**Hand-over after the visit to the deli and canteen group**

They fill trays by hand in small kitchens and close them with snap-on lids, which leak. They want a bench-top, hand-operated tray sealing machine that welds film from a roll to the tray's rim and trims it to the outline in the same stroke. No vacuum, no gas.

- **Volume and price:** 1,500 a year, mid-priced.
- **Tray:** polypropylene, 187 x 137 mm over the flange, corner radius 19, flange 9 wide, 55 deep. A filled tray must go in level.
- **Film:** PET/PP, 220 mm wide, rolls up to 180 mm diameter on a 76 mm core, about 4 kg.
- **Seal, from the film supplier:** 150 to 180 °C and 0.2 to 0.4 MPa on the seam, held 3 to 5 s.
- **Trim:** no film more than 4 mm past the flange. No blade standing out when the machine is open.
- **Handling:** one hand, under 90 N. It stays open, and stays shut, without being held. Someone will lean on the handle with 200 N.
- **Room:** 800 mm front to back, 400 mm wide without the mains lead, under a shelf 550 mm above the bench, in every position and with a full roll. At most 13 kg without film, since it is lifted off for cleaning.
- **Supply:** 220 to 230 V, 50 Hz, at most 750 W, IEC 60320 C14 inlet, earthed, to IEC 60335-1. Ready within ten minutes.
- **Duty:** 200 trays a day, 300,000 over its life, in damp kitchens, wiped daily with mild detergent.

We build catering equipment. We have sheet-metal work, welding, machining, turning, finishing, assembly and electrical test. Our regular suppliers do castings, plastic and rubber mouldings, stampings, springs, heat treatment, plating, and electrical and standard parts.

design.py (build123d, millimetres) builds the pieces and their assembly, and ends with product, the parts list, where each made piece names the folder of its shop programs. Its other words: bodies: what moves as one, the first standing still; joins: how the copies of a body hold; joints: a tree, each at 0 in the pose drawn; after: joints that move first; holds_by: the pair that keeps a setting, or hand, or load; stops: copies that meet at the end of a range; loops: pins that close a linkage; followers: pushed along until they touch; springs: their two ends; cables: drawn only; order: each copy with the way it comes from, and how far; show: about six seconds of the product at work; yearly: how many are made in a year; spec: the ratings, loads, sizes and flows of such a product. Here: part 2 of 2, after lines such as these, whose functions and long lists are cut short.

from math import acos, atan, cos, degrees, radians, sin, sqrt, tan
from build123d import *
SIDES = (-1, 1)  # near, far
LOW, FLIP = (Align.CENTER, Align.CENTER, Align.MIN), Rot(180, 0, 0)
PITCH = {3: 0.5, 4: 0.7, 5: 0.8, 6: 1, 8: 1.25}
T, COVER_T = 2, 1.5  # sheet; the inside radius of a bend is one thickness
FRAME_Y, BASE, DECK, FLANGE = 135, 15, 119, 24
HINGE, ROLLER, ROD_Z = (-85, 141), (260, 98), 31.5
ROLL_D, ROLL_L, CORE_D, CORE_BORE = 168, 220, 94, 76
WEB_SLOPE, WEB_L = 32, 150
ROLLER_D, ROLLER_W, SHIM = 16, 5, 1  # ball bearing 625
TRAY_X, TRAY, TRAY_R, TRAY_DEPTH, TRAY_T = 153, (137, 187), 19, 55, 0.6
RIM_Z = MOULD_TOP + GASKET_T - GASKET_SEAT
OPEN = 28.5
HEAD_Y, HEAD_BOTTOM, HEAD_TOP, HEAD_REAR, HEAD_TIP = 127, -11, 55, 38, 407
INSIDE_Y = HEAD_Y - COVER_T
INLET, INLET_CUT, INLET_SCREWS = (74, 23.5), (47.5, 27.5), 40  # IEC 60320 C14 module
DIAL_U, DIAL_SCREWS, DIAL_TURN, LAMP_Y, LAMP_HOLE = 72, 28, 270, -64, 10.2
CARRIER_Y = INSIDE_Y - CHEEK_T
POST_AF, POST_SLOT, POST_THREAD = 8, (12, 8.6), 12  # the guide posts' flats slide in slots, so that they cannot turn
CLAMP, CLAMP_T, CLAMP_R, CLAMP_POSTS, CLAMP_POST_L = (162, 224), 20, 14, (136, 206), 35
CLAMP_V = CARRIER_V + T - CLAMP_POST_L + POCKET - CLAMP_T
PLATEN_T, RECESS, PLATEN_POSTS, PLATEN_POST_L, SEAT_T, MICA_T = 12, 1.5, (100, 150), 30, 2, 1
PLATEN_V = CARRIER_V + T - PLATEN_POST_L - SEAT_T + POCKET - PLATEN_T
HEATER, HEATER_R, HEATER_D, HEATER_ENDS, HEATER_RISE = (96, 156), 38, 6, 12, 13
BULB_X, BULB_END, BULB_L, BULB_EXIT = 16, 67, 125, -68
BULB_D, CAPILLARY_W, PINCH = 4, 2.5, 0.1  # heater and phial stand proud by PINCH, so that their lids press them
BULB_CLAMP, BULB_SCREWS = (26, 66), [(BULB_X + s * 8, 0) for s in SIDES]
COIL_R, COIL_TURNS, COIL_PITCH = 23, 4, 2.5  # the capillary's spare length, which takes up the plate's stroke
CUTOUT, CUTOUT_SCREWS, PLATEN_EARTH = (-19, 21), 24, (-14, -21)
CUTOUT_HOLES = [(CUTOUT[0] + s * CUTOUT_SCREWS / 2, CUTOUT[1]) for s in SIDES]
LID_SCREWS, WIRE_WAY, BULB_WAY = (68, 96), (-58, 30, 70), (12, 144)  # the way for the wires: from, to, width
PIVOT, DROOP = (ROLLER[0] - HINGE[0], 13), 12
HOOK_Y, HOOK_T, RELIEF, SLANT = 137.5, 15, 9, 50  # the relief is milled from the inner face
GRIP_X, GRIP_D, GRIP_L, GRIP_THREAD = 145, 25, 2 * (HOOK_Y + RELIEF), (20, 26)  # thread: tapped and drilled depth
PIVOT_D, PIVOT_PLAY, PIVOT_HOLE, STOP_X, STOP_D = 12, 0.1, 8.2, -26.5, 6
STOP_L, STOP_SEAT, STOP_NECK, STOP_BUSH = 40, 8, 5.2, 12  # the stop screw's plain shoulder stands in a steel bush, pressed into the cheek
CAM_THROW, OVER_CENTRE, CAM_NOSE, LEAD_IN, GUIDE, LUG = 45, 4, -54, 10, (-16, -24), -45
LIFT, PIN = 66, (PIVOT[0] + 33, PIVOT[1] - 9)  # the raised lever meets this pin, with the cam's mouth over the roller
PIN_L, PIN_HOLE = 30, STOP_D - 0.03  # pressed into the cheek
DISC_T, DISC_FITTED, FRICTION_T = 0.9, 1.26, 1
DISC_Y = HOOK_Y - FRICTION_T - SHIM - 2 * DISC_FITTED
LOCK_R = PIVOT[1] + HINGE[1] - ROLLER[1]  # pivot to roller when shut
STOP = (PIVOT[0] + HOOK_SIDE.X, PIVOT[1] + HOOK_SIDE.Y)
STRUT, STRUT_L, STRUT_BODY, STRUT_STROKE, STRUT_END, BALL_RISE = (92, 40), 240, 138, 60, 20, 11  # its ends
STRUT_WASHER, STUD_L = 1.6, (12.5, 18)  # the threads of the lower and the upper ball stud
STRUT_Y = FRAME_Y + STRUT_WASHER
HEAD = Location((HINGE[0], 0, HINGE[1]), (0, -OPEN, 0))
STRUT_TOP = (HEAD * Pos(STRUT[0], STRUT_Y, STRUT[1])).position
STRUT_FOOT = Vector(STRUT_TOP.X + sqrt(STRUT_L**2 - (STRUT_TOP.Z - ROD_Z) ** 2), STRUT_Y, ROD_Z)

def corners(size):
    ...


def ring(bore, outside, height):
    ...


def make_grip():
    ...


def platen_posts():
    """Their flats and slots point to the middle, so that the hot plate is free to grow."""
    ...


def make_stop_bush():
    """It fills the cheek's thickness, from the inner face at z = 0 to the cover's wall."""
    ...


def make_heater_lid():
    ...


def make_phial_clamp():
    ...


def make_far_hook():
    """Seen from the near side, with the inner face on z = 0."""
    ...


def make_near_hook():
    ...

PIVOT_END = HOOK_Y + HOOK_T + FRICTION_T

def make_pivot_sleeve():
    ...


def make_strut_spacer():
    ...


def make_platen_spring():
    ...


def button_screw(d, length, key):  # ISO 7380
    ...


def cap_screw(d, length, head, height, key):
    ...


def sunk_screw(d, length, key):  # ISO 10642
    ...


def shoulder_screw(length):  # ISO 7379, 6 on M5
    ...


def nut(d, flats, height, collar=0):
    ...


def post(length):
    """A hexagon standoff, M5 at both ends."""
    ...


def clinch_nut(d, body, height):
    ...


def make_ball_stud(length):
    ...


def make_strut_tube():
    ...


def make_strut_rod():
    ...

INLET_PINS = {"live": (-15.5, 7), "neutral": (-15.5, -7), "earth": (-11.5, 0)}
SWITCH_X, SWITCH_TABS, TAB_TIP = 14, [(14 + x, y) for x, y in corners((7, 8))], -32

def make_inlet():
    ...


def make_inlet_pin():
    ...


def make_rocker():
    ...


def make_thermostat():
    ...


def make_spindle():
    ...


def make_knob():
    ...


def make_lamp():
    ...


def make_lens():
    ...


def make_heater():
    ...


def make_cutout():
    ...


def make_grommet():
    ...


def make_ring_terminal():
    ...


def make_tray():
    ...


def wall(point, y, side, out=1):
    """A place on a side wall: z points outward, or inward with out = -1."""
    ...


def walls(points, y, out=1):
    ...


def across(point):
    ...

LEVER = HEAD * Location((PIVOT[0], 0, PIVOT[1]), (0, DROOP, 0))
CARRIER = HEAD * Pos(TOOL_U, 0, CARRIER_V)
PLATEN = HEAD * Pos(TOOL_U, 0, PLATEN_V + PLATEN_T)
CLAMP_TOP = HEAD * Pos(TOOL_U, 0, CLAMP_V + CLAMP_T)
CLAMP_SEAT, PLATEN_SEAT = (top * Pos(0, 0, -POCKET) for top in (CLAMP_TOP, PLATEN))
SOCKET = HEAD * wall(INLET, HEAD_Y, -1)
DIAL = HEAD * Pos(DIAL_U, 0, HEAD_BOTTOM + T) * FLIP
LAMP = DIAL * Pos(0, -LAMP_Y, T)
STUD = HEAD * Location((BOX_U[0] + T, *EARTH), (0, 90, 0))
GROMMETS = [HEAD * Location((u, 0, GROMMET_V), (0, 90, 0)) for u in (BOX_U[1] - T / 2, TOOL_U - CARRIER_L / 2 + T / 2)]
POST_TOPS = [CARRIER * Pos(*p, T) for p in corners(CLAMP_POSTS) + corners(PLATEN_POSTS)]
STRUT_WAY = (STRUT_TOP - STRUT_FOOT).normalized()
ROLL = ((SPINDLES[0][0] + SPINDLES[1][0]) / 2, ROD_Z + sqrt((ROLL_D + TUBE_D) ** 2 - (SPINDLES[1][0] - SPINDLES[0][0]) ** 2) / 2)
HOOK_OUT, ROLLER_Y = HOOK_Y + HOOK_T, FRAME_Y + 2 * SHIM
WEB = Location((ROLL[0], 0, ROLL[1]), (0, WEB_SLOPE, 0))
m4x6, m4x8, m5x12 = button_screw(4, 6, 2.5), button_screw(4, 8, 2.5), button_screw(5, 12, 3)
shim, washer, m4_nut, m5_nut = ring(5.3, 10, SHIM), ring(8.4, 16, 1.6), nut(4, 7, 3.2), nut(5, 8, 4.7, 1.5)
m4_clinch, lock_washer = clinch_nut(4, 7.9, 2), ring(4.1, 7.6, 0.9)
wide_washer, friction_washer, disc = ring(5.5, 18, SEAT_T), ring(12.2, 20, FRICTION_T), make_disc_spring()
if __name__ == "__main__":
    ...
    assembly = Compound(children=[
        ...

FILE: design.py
        *[PLATEN_SEAT * p * wide_washer for p in platen_posts()],  # Seat washer
        *[PLATEN_SEAT * p * Pos(0, 0, SEAT_T) * post(PLATEN_POST_L) for p in platen_posts()],  # Platen post
        *[PLATEN * p * Pos(0, 0, 0.12 + RECESS - PLATEN_T) * FLIP * sunk_screw(5, 16, 3) for p in platen_posts()],  # Platen screw

        *[PLATEN_SEAT * p * Pos(0, 0, SEAT_T) * ring(10, 18, MICA_T) for p in platen_posts()],  # Mica washer
        *[PLATEN_SEAT * p * Pos(0, 0, SEAT_T + MICA_T) * make_platen_spring() for p in platen_posts()],  # Platen spring
        *[p * ring(5.3, 15, SHIM) for p in POST_TOPS],  # Post washer
        *[p * Pos(0, 0, SHIM) * button_screw(5, 10, 3) for p in POST_TOPS],  # Post screw
        PLATEN * make_heater(),  # Heater-1
        PLATEN * Location((BULB_X, BULB_END, PINCH - BULB_D / 2), (90, 0, 0)) * Cylinder(BULB_D / 2, BULB_L, align=LOW),  # Thermostat phial-1
        PLATEN * Pos(0, 0, PINCH) * make_heater_lid(),  # Heater lid-1
        PLATEN * Pos(0, 0, PINCH) * make_phial_clamp(),  # Phial clamp-1
        *[PLATEN * Pos(*p, PINCH + T) * m4x8 for p in corners(LID_SCREWS) + BULB_SCREWS],  # Lid screw
        PLATEN * Pos(CUTOUT) * make_cutout(),  # Thermal cut-out-1
        *[PLATEN * Pos(*p, 0.9) * cap_screw(3, 6, 5.6, 2.4, 2) for p in CUTOUT_HOLES],  # Cut-out screw
        *[p * make_ring_terminal() for p in (PLATEN * Location(PLATEN_EARTH, 180), STUD * Location((0, 0, 3.2), 90))],  # Earth terminal
        *[p * lock_washer for p in (PLATEN * Pos(*PLATEN_EARTH, 0.8), STUD * Pos(0, 0, 4))],  # Earth washer
        PLATEN * Pos(*PLATEN_EARTH, 1.7) * m4x8,  # Earth screw-1
        STUD * Pos(0, 0, -T) * FLIP * button_screw(4, 12, 2.5),  # Earth stud-1
        *[STUD * Pos(0, 0, z) * m4_nut for z in (0, 4.9)],  # Earth nut
        *[p * make_grommet() for p in GROMMETS],  # Grommet
        SOCKET * make_inlet(),  # Inlet-1
        *[SOCKET * Pos(*p, -13.5) * make_inlet_pin() for p in INLET_PINS.values()],  # Inlet pin
        SOCKET * Location((SWITCH_X, 0, 2), (-9, 0, 0)) * make_rocker(),  # Rocker-1
        *[SOCKET * Pos(0, s * INLET_SCREWS / 2, 2.96) * sunk_screw(3, 10, 2) for s in SIDES],  # Inlet screw
        *[SOCKET * Pos(0, s * INLET_SCREWS / 2, -COVER_T - T) * FLIP * clinch_nut(3, 6.3, 1.5) for s in SIDES],  # Inlet nut
        DIAL * make_thermostat(),  # Thermostat-1
        DIAL * make_spindle(),  # Thermostat spindle-1
        *[DIAL * Pos(0, s * DIAL_SCREWS / 2, T) * m4x6 for s in SIDES],  # Thermostat screw
        DIAL * Pos(0, 0, 5) * make_knob(),  # Knob-1
        LAMP * make_lamp(),  # Lamp-1
        LAMP * Pos(0, 0, -2) * make_lens(),  # Lamp lens-1
        LAMP * Pos(0, 0, -T) * FLIP * nut(10, 13, 2),  # Lamp nut-1
        LEVER * wall((0, 0), -HOOK_Y, 1, -1) * make_near_hook(),  # Near hook-1
        LEVER * wall((0, 0), HOOK_Y, 1, -1) * make_far_hook(),  # Far hook-1
        LEVER * across((GRIP_X, 0)) * make_grip(),  # Grip-1
        *[LEVER * p * washer for p in walls([(GRIP_X, 0)], HOOK_OUT)],  # Grip washer
        *[LEVER * p * cap_screw(8, 25, 13, 8, 6) for p in walls([(GRIP_X, 0)], HOOK_OUT + 1.6)],  # Grip screw
        *[HEAD * p * make_pivot_sleeve() for p in walls([PIVOT], HEAD_Y)],  # Pivot sleeve
        *[HEAD * p * disc for p in walls([PIVOT], DISC_Y) + walls([PIVOT], DISC_Y + 2 * DISC_FITTED, -1)],  # Disc spring
        *[HEAD * p * ring(12, 18, SHIM) for p in walls([PIVOT], DISC_Y + 2 * DISC_FITTED)],  # Thrust shim
        *[HEAD * p * friction_washer for p in walls([PIVOT], HOOK_Y, -1) + walls([PIVOT], HOOK_OUT)],  # Friction washer
        *[HEAD * p * washer for p in walls([PIVOT], PIVOT_END) + walls([PIVOT], CARRIER_Y, -1)],  # Pivot washer
        *[HEAD * p * cap_screw(8, 55, 13, 8, 6) for p in walls([PIVOT], PIVOT_END + 1.6)],  # Pivot screw
        *[HEAD * p * nut(8, 13, 6.8, 2.4) for p in walls([PIVOT], CARRIER_Y - 1.6, -1)],  # Pivot nut
        *[HEAD * p * shoulder_screw(STOP_L) for p in walls([STOP], INSIDE_Y - STOP_SEAT)],  # Stop screw
        *[HEAD * p * shim for p in walls([STOP], CARRIER_Y, -1)],  # Stop washer
        *[HEAD * p * m5_nut for p in walls([STOP], CARRIER_Y - SHIM, -1)],  # Stop nut
        *[HEAD * p * Cylinder(STOP_D / 2, PIN_L, align=LOW) for p in walls([PIN], CARRIER_Y)],  # Stop pin
        *[HEAD * p * make_stop_bush() for p in walls([STOP], CARRIER_Y)],  # Stop bush
        HEAD * wall(STRUT, INSIDE_Y - T, 1, -1) * clinch_nut(6, 11, 4),  # Clinch nut-1
        HEAD * wall(STRUT, HEAD_Y, 1) * make_strut_spacer(),  # Strut spacer-1
        Plane(STRUT_FOOT, z_dir=(0, 1, 0)).location * make_ball_stud(STUD_L[0]),  # Lower stud-1
        Plane(STRUT_TOP, z_dir=(0, 1, 0)).location * make_ball_stud(STUD_L[1]),  # Upper stud-1
        *[wall((STRUT_FOOT.X, ROD_Z), y, 1, -1) * ring(6.4, 18, STRUT_WASHER) for y in (STRUT_Y, FRAME_Y - T)],  # Strut washer
        Plane(STRUT_FOOT, x_dir=STRUT_WAY, z_dir=(0, 1, 0)).location * make_strut_tube(),  # Strut tube-1
        Plane(STRUT_TOP, x_dir=-STRUT_WAY, z_dir=(0, 1, 0)).location * make_strut_rod(),  # Strut rod-1
        wall((STRUT_FOOT.X, ROD_Z), FRAME_Y - T - STRUT_WASHER, 1, -1) * nut(6, 10, 5.2, 1.8),  # Strut nut-1
        wall(ROLL, ROLL_L / 2, 1, -1) * ring(CORE_D, ROLL_D, ROLL_L),  # Film roll-1
        wall(ROLL, ROLL_L / 2, 1, -1) * ring(CORE_BORE, CORE_D, ROLL_L),  # Roll core-1
        WEB * Pos(WEB_L / 2, 0, ROLL_D / 2) * Box(WEB_L, ROLL_L, 0.3, align=LOW),  # Film end-1
        Pos(TRAY_X, 0, RIM_Z) * make_tray(),  # Tray-1
    ])


def at(place, x=0, y=0, z=0):
    return list((place * Pos(x, y, z)).position)


def way(place, x=0, y=0, z=0):
    return list(Vector(at(place, x, y, z)) - place.position)


def copies(name, *numbers):
    return [f"{name}-{n}" for n in numbers]


def every(counts):
    return [f"{name}-{n + 1}" for name, count in counts.items() for n in range(count)]


def made(name, material, finish, **more):
    return {name: {"folder": name.lower().replace(" ", "_"), "material": material, "finish": finish, **more}}


def bought(name, material, finish, grams, **more):
    return {"bought": name, "material": material, "finish": finish, "grams": grams, **more}


def standard(name):
    return {"bought": name, "finish": "stainless steel"}


def thread(male, d, start, end, pitch=None):
    return {"male": male, "d": d, "pitch": pitch or PITCH[d], "from": start, "to": end}


def put(names, way, travel=40):
    return {"put": [names] if isinstance(names, str) else names, "from": way, "travel": travel}


def both(name, *numbers, out=1, travel=45):
    """Odd copies are near and even ones far; they come from outside, or from inside with out = -1."""
    return [put([f"{name}-{n + i}" for n in numbers or (1,)], [0, out * side, 0], travel) for i, side in enumerate(SIDES)]


def within(name, way_out, *numbers):
    """Like both(), for copies that are brought in along the wall's inside."""
    return [{"put": [f"{name}-{n + i}" for n in numbers], "path": [[0, -side * 18, 0], [80 * c for c in way_out]]} for i, side in enumerate(SIDES)]


def lead(finish, *stations, d=2.2):
    """stations: body, place, point, direction."""
    return {"d": d, "finish": finish, "through": [[body, at(place, *p), way(place, *v)] for body, place, p, v in stations]}

def tab(point, sense):
    return "head", SOCKET, (*point, TAB_TIP), (0, 0, -sense)


def bulkhead(y, v, sense):
    """Through the grommets of box and carrier."""
    return [("head", place, (-v, y, z), (0, 0, sense)) for place, z in zip(GROMMETS, (-5, 5))][::sense]


def on_plate(x, y, z, sense):
    """A push-on end, and the loose bend over it."""
    return [("platen", PLATEN, (x - 10, y, z + 19), (-sense, 0, 0)), ("platen", PLATEN, (x, y, z), (0, 0, sense))][::-sense]


def flex_coil():
    """The capillary winds up from the carrier, and drops through the coil's middle to the plate."""
    turns = [CARRIER * Location((BULB_X, BULB_EXIT, 5 + COIL_PITCH * i / 4), -90 * i) for i in range(4 * COIL_TURNS + 1)]
    return [("head" if i < 2 * COIL_TURNS else "platen", place, (0, COIL_R, 0), (1, 0, 0)) for i, place in enumerate(turns)]


def cam_step(lever):
    """Where the cam holds the head at this angle of the lever."""
    a = radians(lever - OVER_CENTRE)
    gap = sqrt((LOCK_R + CAM_THROW) ** 2 - (CAM_THROW * sin(a)) ** 2) - CAM_THROW * cos(a) - LOCK_R
    return {"move": {"lever": lever, "close": OPEN - degrees(max(gap - 0.1, 0) / PIVOT[0])}, "seconds": 0.1}


UP, DOWN, NEAR, FAR = [0, 0, 1], [0, 0, -1], [0, -1, 0], [0, 1, 0]
ABOVE, BELOW, AHEAD, BEHIND = way(HEAD, z=1), way(HEAD, z=-1), way(HEAD, 1), way(HEAD, -1)
STEEL, ALUMINIUM, BRUSHED = "stainless steel 304", "aluminium 6061-T6", "stainless steel"
STRUT_NAME = "gas spring 8/18, stroke 60, length 240, 160 N, ball sockets, one long stud"
INLET_NAME = "IEC appliance inlet with switch and fuse, C14, 10 A, screwed, 57 flange"  # its drawer takes a 4 A fuse
THERMOSTAT_NAME = "capillary thermostat 50-200 C, 16 A 250 V, with D spindle, bulb 4 x 125, tube 1000"
LAMP_NAME = "neon pilot lamp 230 V AC for a 10 mm hole, red"
CLAMP_TRAVEL = RIM_Z - HINGE[1] - CLAMP_V

PLATEN_TRAVEL = RIM_Z + TRAY_T - HINGE[1] - PLATEN_V
HEATER_TABS = [(-HEATER[0] / 2, s * HEATER_ENDS, HEATER_RISE + 9) for s in SIDES]
CUTOUT_TABS = [(CUTOUT[0], CUTOUT[1] + s * 6, 22) for s in SIDES]
DIAL_IN, DIAL_OUT = [("head", DIAL, (32, y, -21), (s, 0, 0)) for y, s in ((10, -1), (-10, 1))]
STUD_WIRE = STUD * Pos(0, 15, 5.2)
CAM_STEPS = [{"move": {**cam_step(48)["move"], "lever": LIFT}, "seconds": 0.2}, *map(cam_step, range(48, -1, -8))]

product = {
    "name": "Manual tray sealer with contour knife",
    "yearly": 1500,
    "pieces": {
        **{k: v for name in ("Near frame", "Far frame", "Near rail", "Far rail", "Cover", "Control box", "Carrier", "Heater lid", "Phial clamp", "Roll tube")
           for k, v in made(name, STEEL, BRUSHED).items()},
        **made("Cross rod", "stainless steel 303", BRUSHED),
        **made("Roll spindle", "stainless steel 303", BRUSHED),
        **made("Mould", ALUMINIUM, "aluminium"),
        **made("Clamp frame", ALUMINIUM, "aluminium"),
        **made("Sealing plate", ALUMINIUM, "#6c6f72 paint"),  # grey PTFE, on the underside and edges only
        **made("Near cheek", ALUMINIUM, "aluminium"),
        **made("Far cheek", ALUMINIUM, "aluminium"),
        **made("Strut spacer", ALUMINIUM, "aluminium"),
        **made("Near hook", ALUMINIUM, "black anodised"),
        **made("Far hook", ALUMINIUM, "black anodised"),
        **made("Grip", ALUMINIUM, "black anodised"),
        **made("Pivot sleeve", "brass C360", "brass"),
        **made("Hinge bush", "brass C360", "brass"),
        **made("Stop bush", "stainless steel 420", BRUSHED),
        **made("Knife", "stainless steel 420", BRUSHED),
        **made("Gasket", "silicone", "light grey rubber"),
        **made("Film pad", "silicone", "light grey rubber"),
        **made("Clamp spring", STEEL, BRUSHED),
        **made("Platen spring", STEEL, BRUSHED),
        "Frame screw": standard("ISO7380 M5x12"), "Roller screw": standard("ISO7380 M5x20"),
        "Cover screw": standard("ISO7380 M4x6"), "Carrier screw": standard("ISO7380 M4x16"), "Lid screw": standard("ISO7380 M4x8"),
        "Knife screw": standard("ISO7380 M4x6"), "Thermostat screw": standard("ISO7380 M4x6"),
        "Earth screw": standard("ISO7380 M4x8"), "Earth stud": standard("ISO7380 M4x12"),
        "Post screw": standard("ISO7380 M5x10"), "Clamp screw": standard("ISO10642 M5x25"), "Platen screw": standard("ISO10642 M5x16"),
        "Rear foot screw": standard("ISO7045 M5x12"), "Rear foot nut": standard("ISO4035 M5"),  # low, to clear a wide roll down to its core
        "Foot screw": standard("ISO7045 M5x16"), "Cut-out screw": standard("ISO7045 M3x6"),
        "Mould screw": standard("ISO10642 M4x25"), "Inlet screw": standard("ISO10642 M3x10"),
        "Grip screw": standard("ISO4762 M8x25"), "Pivot screw": standard("ISO4762 M8x55"),
        "Rail nut": standard("ISO7040 M5"), "Foot nut": standard("ISO7040 M5"), "Mould nut": standard("ISO10511 M4"),
        "Strut nut": standard("ISO7040 M6"), "Pivot nut": standard("ISO7040 M8"), "Stop nut": standard("ISO7040 M5"),
        "Earth nut": standard("ISO4032 M4"),
        # Self-clinching nuts of the hardened kind that is sold for stainless sheet
        **{name: {**standard(f"CLINCH M{d}"), "material": "hardened stainless steel"}
           for name, d in (("Inlet nut", 3), ("Carrier nut", 4), ("Knife nut", 4), ("Clinch nut", 6))},
        "Stop washer": standard("ISO7089 M5"), "Roller washer": standard("ISO7089 M5"),
        "Grip washer": standard("ISO7089 M8"), "Pivot washer": standard("ISO7089 M8"),
        "Roller hub": standard("BEARING 625"), "Roller": standard("BEARING 625"),
        "Mould washer": bought("large washer M4, ISO 7093", STEEL, BRUSHED, 0.8),
        "Strut washer": bought("large washer M6, ISO 7093", STEEL, BRUSHED, 2.8),
        "Earth washer": bought("spring lock washer M4, DIN 127 B, 4.1 x 7.6 x 0.9", STEEL, BRUSHED, 0.2),
        "Post washer": bought("large washer M5, ISO 7093", STEEL, BRUSHED, 1.2),
        **{name: bought("extra large washer M5, 18 x 2, ISO 7094", STEEL, BRUSHED, 3.6) for name in ("Foot washer", "Seat washer")},
        "Mica washer": bought("mica washer 10 x 18 x 1", "mica", "grey", 0.5),
        **{name: bought(f"hexagon standoff M5 x {length}, female-female, 8 across flats, stainless", "stainless steel 303", BRUSHED, length / 3,
                        threads=[thread(False, 5, [0, 0, 0], [0, 0, POST_THREAD]), thread(False, 5, [0, 0, length], [0, 0, length - POST_THREAD])])
           for name, length in (("Clamp post", CLAMP_POST_L), ("Platen post", PLATEN_POST_L))},
        "Stop screw": bought("shoulder screw 6 x 40, M5, ISO 7379, 12.9, nickel-plated", "alloy steel 12.9", "nickel", 12.6,
                             threads=[thread(True, 5, [0, 0, -2.4], [0, 0, -9.5])]),
        "Stop pin": bought("hardened dowel pin 6 m6 x 30, stainless steel, ISO 8734", "stainless steel 420", BRUSHED, 6.6),
        "Disc spring": bought("disc spring DIN 2093 B, 25 x 12.2 x 0.9, 860 N", "stainless spring steel 301", BRUSHED, 2.7, flexible=True),
        "Thrust shim": bought("shim ring 12 x 18 x 1, stainless steel, DIN 988", STEEL, BRUSHED, 1.1),
        "Friction washer": bought("friction washer 12.2 x 20 x 1, phenolic laminate", "phenolic laminate", "black plastic", 0.3),
        "Reset plug": bought("push-in silicone grommet, blind, with a tapered lip, 8 mm hole, 1.5 mm panel", "silicone", "black rubber", 0.5),
        "Foot": bought("rubber foot 30 x 15, screw hole M5, 21 kg", "rubber", "black rubber", 10.7),
        "Tube bush": bought("flanged plain bush 10 x 12 x 10, flange 18, plastic", "pa6", "dark grey plastic", 0.7),
        "Grommet": bought("push-in silicone grommet with a tapered lip, 12 mm hole, bore 8, 2 mm panel", "silicone", "black rubber", 0.8),  # slit for the capillary
        "Earth terminal": bought("crimp ring terminal M4 for 340 C, uninsulated, for two wires", "nickel-plated steel", "nickel", 1),
        **{name: bought(STRUT_NAME, "zinc steel", "zinc steel", 10, threads=[thread(True, 6, [0, 0, 0], [0, 0, -length])])
           for name, length in zip(("Lower stud", "Upper stud"), STUD_L)},
        "Strut tube": bought(STRUT_NAME, "mild steel S235", "black paint", 95),
        "Strut rod": bought(STRUT_NAME, "steel C45", "blackened steel", 50),
        "Inlet": bought(INLET_NAME, "pa6", "black plastic", 26),
        "Inlet pin": bought(INLET_NAME, "brass", "nickel", 1),
        "Rocker": bought(INLET_NAME, "pc", "red plastic", 1.5),
        "Thermostat": bought(THERMOSTAT_NAME, "zinc steel", "zinc steel", 65,
                             threads=[thread(False, 4, [0, s * DIAL_SCREWS / 2, 0], [0, s * DIAL_SCREWS / 2, -6.5]) for s in SIDES]),
        "Thermostat spindle": bought(THERMOSTAT_NAME, "zinc steel", "zinc steel", 6),
        "Thermostat phial": bought(THERMOSTAT_NAME, "copper", "copper", 17),
        "Knob": bought("control knob for shaft 6 mm D, 40 x 20, skirt 48, black, push-on", "pa6", "black plastic", 18),
        "Lamp": bought(LAMP_NAME, "brass, nickel-plated", "nickel", 10, threads=[thread(True, 10, [0, 0, 0], [0, 0, -28], 0.75)]),
        "Lamp lens": bought(LAMP_NAME, "pc", "red plastic", 0.1),
        "Lamp nut": bought(LAMP_NAME, "brass, nickel-plated", "nickel", 1.2, threads=[thread(False, 10, [0, 0, 0], [0, 0, 2], 0.75)]),
        "Heater": bought("tubular heating element 220 V 600 W, 6 mm, loop 96 x 156", STEEL, BRUSHED, 68),  # it and the phial lie in heat paste
        "Thermal cut-out": bought("ceramic bimetal disc thermal cut-out, 240 C, opens when hot, hand reset, 10 A", "steatite ceramic", "white ceramic", 8),
        "Film roll": bought("lidding film PET/PP, 220 wide, roll 168", "PP", "#dedac8 plastic", 3100, prop=True),
        "Roll core": bought("lidding film PET/PP, 220 wide, roll 168", "card", "#c9bdb0 paint", 370, prop=True, inside="#6b5040 paint"),  # bare card
        "Film end": bought("lidding film PET/PP, 220 wide, roll 168", "PP", "clear", 5, prop=True),
        "Tray": bought("food tray 187 x 137 x 55, flange 9 wide", "PP", "clear", 26),
    },
    "bodies": {
        "frame": ["Near frame-1"],
        "head": every({"Cover": 1, "Control box": 1, "Carrier": 1, "Near cheek": 1, "Far cheek": 1, "Cover screw": 4, "Carrier screw": 4, "Carrier nut": 4,
                       "Hinge bush": 2, "Knife": 2, "Knife screw": 6, "Knife nut": 6, "Inlet nut": 2, "Reset plug": 1,
                       "Clamp spring": 4, "Platen spring": 4, "Earth stud": 1, "Earth nut": 2, "Grommet": 2, "Inlet": 1, "Inlet pin": 3,
                       "Inlet screw": 2, "Thermostat": 1, "Thermostat screw": 2, "Lamp": 1, "Lamp lens": 1, "Lamp nut": 1,
                       "Pivot sleeve": 2, "Disc spring": 4, "Thrust shim": 2, "Friction washer": 4, "Pivot washer": 4, "Pivot screw": 2, "Pivot nut": 2,
                       "Stop screw": 2, "Stop washer": 2, "Stop nut": 2, "Stop pin": 2, "Stop bush": 2,
                       "Clinch nut": 1, "Strut spacer": 1, "Upper stud": 1}) + ["Earth terminal-2", "Earth washer-2"],
        "lever": every({"Near hook": 1, "Far hook": 1, "Grip": 1, "Grip washer": 2, "Grip screw": 2}),
        "clamp": every({"Clamp frame": 1, "Clamp post": 4, "Clamp screw": 4, "Post washer": 4, "Post screw": 4}),
        "platen": every({"Sealing plate": 1, "Platen post": 4, "Platen screw": 4, "Seat washer": 4, "Mica washer": 4, "Heater": 1, "Heater lid": 1,
                         "Thermostat phial": 1, "Phial clamp": 1, "Lid screw": 6, "Thermal cut-out": 1, "Cut-out screw": 2, "Earth terminal": 1,
                         "Earth washer": 1, "Earth screw": 1}) + copies("Post washer", 5, 6, 7, 8) + copies("Post screw", 5, 6, 7, 8),
        "strut tube": ["Strut tube-1"], "strut rod": ["Strut rod-1"],
        "rocker": ["Rocker-1"], "knob": ["Thermostat spindle-1", "Knob-1"],
        "near roller": ["Roller-1"], "far roller": ["Roller-2"],
    },
    "joins": [
        *[[f"Tube bush-{n + 1}", f"Roll tube-{n // 2 + 1}", "press"] for n in range(4)],  # sold oversize and drawn as fitted
        *[[bush, "Control box-1", "press"] for bush in copies("Hinge bush", 1, 2)],
        *[[copy, "Control box-1", "press"] for copy in every({"Clinch nut": 1, "Inlet nut": 2})],
        *[[copy, "Carrier-1", "press"] for copy in every({"Carrier nut": 4, "Knife nut": 6})],
        ["Stop pin-1", "Near cheek-1", "press"], ["Stop pin-2", "Far cheek-1", "press"],
        ["Stop bush-1", "Near cheek-1", "press"], ["Stop bush-2", "Far cheek-1", "press"],
        ["Grommet-1", "Control box-1", "snap"], ["Grommet-2", "Carrier-1", "snap"], ["Reset plug-1", "Cover-1", "snap"],
        ["Knob-1", "Thermostat spindle-1", "press"],  # pushed on, and held by its own spring clip
        ["Gasket-1", "Mould-1", "press"], ["Film pad-1", "Mould-1", "press"],
        ["Tray-1", "Gasket-1", "rests"], *[["Film roll-1", tube, "rests"] for tube in copies("Roll tube", 1, 2)],
    ],
    "joints": [
        # The grip is lifted to its pins, and friction keeps it there while it pushes the head down. When the clamp has landed
        # the lever yields: over the last 1.9 degrees the hooks' cams draw the head down on the rollers, turn them, and lock past centre.
        {"name": "close", "type": "hinge", "on": "frame", "moves": "head", "at": at(HEAD), "axis": FAR, "range": [0, OPEN], "after": {"lever": LIFT},
         "holds_by": ["Strut tube-1", "Strut rod-1"]},
        {"name": "lever", "type": "hinge", "on": "head", "moves": "lever", "at": at(LEVER), "axis": NEAR, "range": [0, LIFT],
         "holds_by": ["Friction washer-1", "Near hook-1"]},
        # Both plates hang loose on their posts: as they land they also rock, the clamp 3 degrees and the platen 1.
        # Their ranges end 1 past the working stroke; the springs would go solid 2 to 3 further on
        {"name": "clamp", "type": "slide", "on": "head", "moves": "clamp", "at": at(CLAMP_TOP), "axis": ABOVE, "range": [0, CLAMP_TRAVEL + 1]},
        {"name": "platen", "type": "slide", "on": "head", "moves": "platen", "at": at(PLATEN), "axis": ABOVE, "range": [0, PLATEN_TRAVEL + 1]},
        # The strut's ends are ball joints that work in one plane
        {"name": "strut swing", "type": "hinge", "on": "frame", "moves": "strut tube", "at": list(STRUT_FOOT + (0, BALL_RISE)), "axis": FAR},
        {"name": "strut", "type": "slide", "on": "strut tube", "moves": "strut rod", "at": list(STRUT_TOP + (0, BALL_RISE)), "axis": list(STRUT_WAY), "range": [-STRUT_STROKE, 0]},
        {"name": "switch", "type": "hinge", "on": "head", "moves": "rocker", "at": at(SOCKET, SWITCH_X, 0, 2), "axis": way(SOCKET, 1), "range": [0, 18]},
        {"name": "temperature", "type": "hinge", "on": "head", "moves": "knob", "at": at(DIAL), "axis": ABOVE, "range": [0, DIAL_TURN]},
        *[{"name": name, "type": "hinge", "on": "frame", "moves": name, "at": at(place), "axis": FAR} for name, place in
          zip(("near roller", "far roller"), walls([ROLLER], ROLLER_Y + ROLLER_W / 2))],
    ],
    "stops": [{"joint": "lever", "at": a, "between": ["Near hook-1", copy]} for a, copy in ((0, "Stop screw-1"), (LIFT, "Stop pin-1"))],
    "loops": [{"between": ["strut rod", "head"], "at": list(STRUT_TOP + (0, BALL_RISE)), "axis": FAR}],
    "followers": [{"joint": "clamp", "between": ["Clamp frame-1", "Film pad-1"], "toward": -1},
                  {"joint": "platen", "between": ["Sealing plate-1", "Tray-1"], "toward": -1}],
    "springs": [{"copy": f"{name}-{n + 1}", "from": [body, at(place, *p, seat)], "to": ["head", at(CARRIER, *p)]}
                for name, body, place, seat, posts in (("Clamp spring", "clamp", CLAMP_SEAT, 0, CLAMP_POSTS),
                                                       ("Platen spring", "platen", PLATEN_SEAT, SEAT_T + MICA_T, PLATEN_POSTS))
                for n, p in enumerate(corners(posts))],
    "cables": [  # stranded PTFE leads for 250 C with nickel push-on ends, tied in a glass sleeve at the grommets
        # Each pole of the rocker joins two tabs in line with its rocking: 1 to 0 for live, 3 to 2 for neutral
        lead("brown PTFE", tab(INLET_PINS["live"], 1), tab(SWITCH_TABS[1], -1)),
        lead("blue PTFE", tab(INLET_PINS["neutral"], 1), tab(SWITCH_TABS[3], -1)),
        lead("brown PTFE", tab(SWITCH_TABS[0], 1), ("head", HEAD, (112, -45, 16), (0, 1, 0)), DIAL_IN),
        lead("brown PTFE", DIAL_OUT, *bulkhead(1.7, 1.7, 1), *on_plate(*CUTOUT_TABS[1], -1)),
        lead("brown PTFE", on_plate(*CUTOUT_TABS[0], 1)[0], ("platen", PLATEN, (-33, 13, 39), (-1, 0, 0)), on_plate(*HEATER_TABS[1], -1)[1]),
        lead("blue PTFE", *on_plate(*HEATER_TABS[0], 1), *bulkhead(-1.7, 1.7, -1), ("head", HEAD, (105, -50, 32), (0, -1, 0)), tab(SWITCH_TABS[2], -1)),
        lead("brown PTFE", ("head", LAMP, (2, 0, -30), (0, 0, -1)), ("head", HEAD, (100, -15, 28), (1, 1, 0)), (*DIAL_OUT[:3], (-1, 0, 0)), d=1.4),
        lead("blue PTFE", ("head", LAMP, (-2, 0, -30), (0, 0, -1)), tab(SWITCH_TABS[2], -1), d=1.4),
        lead("green-yellow PTFE", tab(INLET_PINS["earth"], 1), ("head", STUD_WIRE, (0, 0, 0), (0, -1, 0))),
        lead("green-yellow PTFE", ("head", STUD_WIRE, (0, 0, 0), (0, 1, 0)), ("head", HEAD, (80, -30, 40), (1, 0.5, 0)), *bulkhead(1.7, -1.7, 1),
             ("head", CARRIER, (-46, -23, 8), (0.5, 0, -1)), ("platen", PLATEN, (PLATEN_EARTH[0] - 15, PLATEN_EARTH[1], 2), (1, 0, 0))),
        # The thermostat's capillary in its glass sleeve: a tube that carries no current
        lead("white", ("head", DIAL, (0, 0, -30), (0, 0, -1)), *bulkhead(-1.7, -1.7, 1), ("head", CARRIER, (-55, -42, 6), (1, -0.3, 0)), *flex_coil(),
             ("platen", CARRIER, (BULB_X, BULB_EXIT, 5), (0, 0, -1)), ("platen", PLATEN, (BULB_X, BULB_EXIT, 8), (0, 0, -1)),
             ("platen", PLATEN, (BULB_X, BULB_END - BULB_L, PINCH - BULB_D / 2), (0, 1, 0))),
    ],
    "order": [  # screws into the rods, the grip and the posts' tops go in with thread lock
        put("Near frame-1", UP), put(copies("Cross rod", 1, 2, 3), FAR, 150), put("Far frame-1", FAR, 130),
        *both("Frame screw", 1, 3),
        *both("Roller washer"), *both("Roller washer", 3), put(["Roller hub-1", "Roller-1"], NEAR), put(["Roller hub-2", "Roller-2"], FAR), *both("Roller screw"),
        put("Near rail-1", [-1, 0, 0], 120), put("Far rail-1", [-1, 0, 0], 120), *both("Frame screw", 7), *both("Rail nut", out=-1, travel=15),
        put(every({"Foot washer": 2}), DOWN), put(every({"Foot": 6}), DOWN), put(every({"Foot screw": 4, "Rear foot screw": 2}), DOWN),
        *[{"put": [*copies("Foot nut", n, n + 2), f"Rear foot nut-{n}"], "path": [[0, 0, 12], [0, -side * 125, 0]]} for n, side in enumerate(SIDES, 1)],
        *[step for n in (1, 2) for step in (
            {"group": f"film roller {n}", "steps": [put(f"Roll tube-{n}", UP), *both("Tube bush", 2 * n - 1), put(f"Roll spindle-{n}", NEAR, 280)]},
            put(f"@film roller {n}", UP))],
        *both("Frame screw", 9, 11),
        put(every({"Mould washer": 4}), UP), put("Mould-1", UP), put(every({"Mould screw": 4}), UP), put(every({"Mould nut": 4}), DOWN, 12),
        put(["Gasket-1", "Film pad-1"], UP),
        {"group": "head", "steps": [
            {"group": "hot plate", "steps": [
                put("Sealing plate-1", ABOVE), put("Heater-1", ABOVE), put("Heater lid-1", ABOVE), put(every({"Lid screw": 4}), ABOVE),
                put(["Thermal cut-out-1", "Earth terminal-1"], ABOVE), put("Earth washer-1", ABOVE),
                put(["Earth screw-1", *every({"Cut-out screw": 2})], ABOVE),
                put(every({"Seat washer": 4}), ABOVE), put(every({"Platen post": 4}), ABOVE), put(every({"Platen screw": 4}), BELOW),
                put(every({"Mica washer": 4}), ABOVE), put(every({"Platen spring": 4}), ABOVE)]},
            {"group": "film clamp", "steps": [
                put("Clamp frame-1", ABOVE), put(every({"Clamp post": 4}), ABOVE), put(every({"Clamp screw": 4}), BELOW), put(every({"Clamp spring": 4}), ABOVE)]},
            {"group": "controls", "steps": [
                put("Control box-1", ABOVE), put("Clinch nut-1", NEAR, 15), put(every({"Inlet nut": 2}), FAR, 15),
                put("Grommet-1", AHEAD, 15), put("Earth stud-1", BEHIND),
                *[put(copy, AHEAD, 15) for copy in ("Earth nut-1", "Earth terminal-2", "Earth washer-2", "Earth nut-2")],
                put(["Lamp-1", "Lamp lens-1"], BELOW), put("Lamp nut-1", ABOVE, 70), *both("Hinge bush")]},
            {"group": "hood", "steps": [
                put("Cover-1", ABOVE), put("Reset plug-1", ABOVE), put(["Near cheek-1", "Far cheek-1"], BELOW, 70), *both("Stop pin"), *both("Stop bush", out=-1),
                *both("Pivot sleeve"), *both("Disc spring"), *both("Disc spring", 3), *both("Thrust shim"), *both("Friction washer"),
                put("Near hook-1", NEAR), put("Far hook-1", FAR), *both("Friction washer", 3), *both("Pivot washer"), *both("Pivot screw", travel=60),
                *within("Pivot washer", BELOW, 3), *within("Pivot nut", BELOW, 1),
                put("Grip-1", UP), *both("Grip washer"), *both("Grip screw"),
                *both("Stop screw", travel=55), *within("Stop washer", BELOW, 1), *within("Stop nut", BELOW, 1)]},
            put("Carrier-1", ABOVE), *both("Carrier nut", 1, 3, out=-1, travel=10), put(every({"Knife nut": 6}), ABOVE), put("Grommet-2", AHEAD, 15),
            put("Knife-1", BELOW), put("Knife-2", BELOW), put(every({"Knife screw": 6}), BELOW),
            put("@hot plate", BELOW, 60), put("@film clamp", BELOW, 60), put(every({"Post washer": 8}), ABOVE), put(every({"Post screw": 8}), ABOVE),
            # Box and carrier stand open side by side: the thermostat goes in whole, and all is wired before the hood comes over
            put("@controls", BEHIND), put(["Thermostat-1", "Thermostat spindle-1", "Thermostat phial-1"], ABOVE, 90),
            put(every({"Thermostat screw": 2}), BELOW), put("Knob-1", BELOW), put("Phial clamp-1", ABOVE, 60), put(copies("Lid screw", 5, 6), ABOVE, 60),
            put("@hood", ABOVE, 110), *both("Carrier screw", 1, 3), *both("Cover screw", 1, 3),
            put(["Inlet-1", "Rocker-1", *every({"Inlet pin": 3})], NEAR), put(every({"Inlet screw": 2}), NEAR), put("Cross rod-4", NEAR, 280)]},
        put("@head", UP, 100), *both("Frame screw", 5),
        put(["Strut spacer-1", "Strut washer-1"], FAR), put(["Lower stud-1", "Upper stud-1", "Strut tube-1", "Strut rod-1"], FAR),
        put("Strut washer-2", NEAR), put("Strut nut-1", NEAR, 60),
        put(["Film roll-1", "Roll core-1", "Film end-1"], way(WEB, -1), 250), put("Tray-1", UP, 58),
    ],
    "show": [
        {"move": {"switch": 18, "temperature": 216}, "seconds": 0.6}, {"light": True, "seconds": 0.2},
        {"move": {"lever": LIFT}, "seconds": 0.8}, {**CAM_STEPS[0], "seconds": 1}, *CAM_STEPS[1:],
        {"light": True, "seconds": 0.8}, *CAM_STEPS[-2::-1], {"move": {"close": 0}, "seconds": 1},
    ],
    "spec": {"volts": 220, "watts": 600, "hot": {"Heater-1": 200}, "grams": 11000, "loads": [{"joint": "lever", "newtons": 200}]},
}
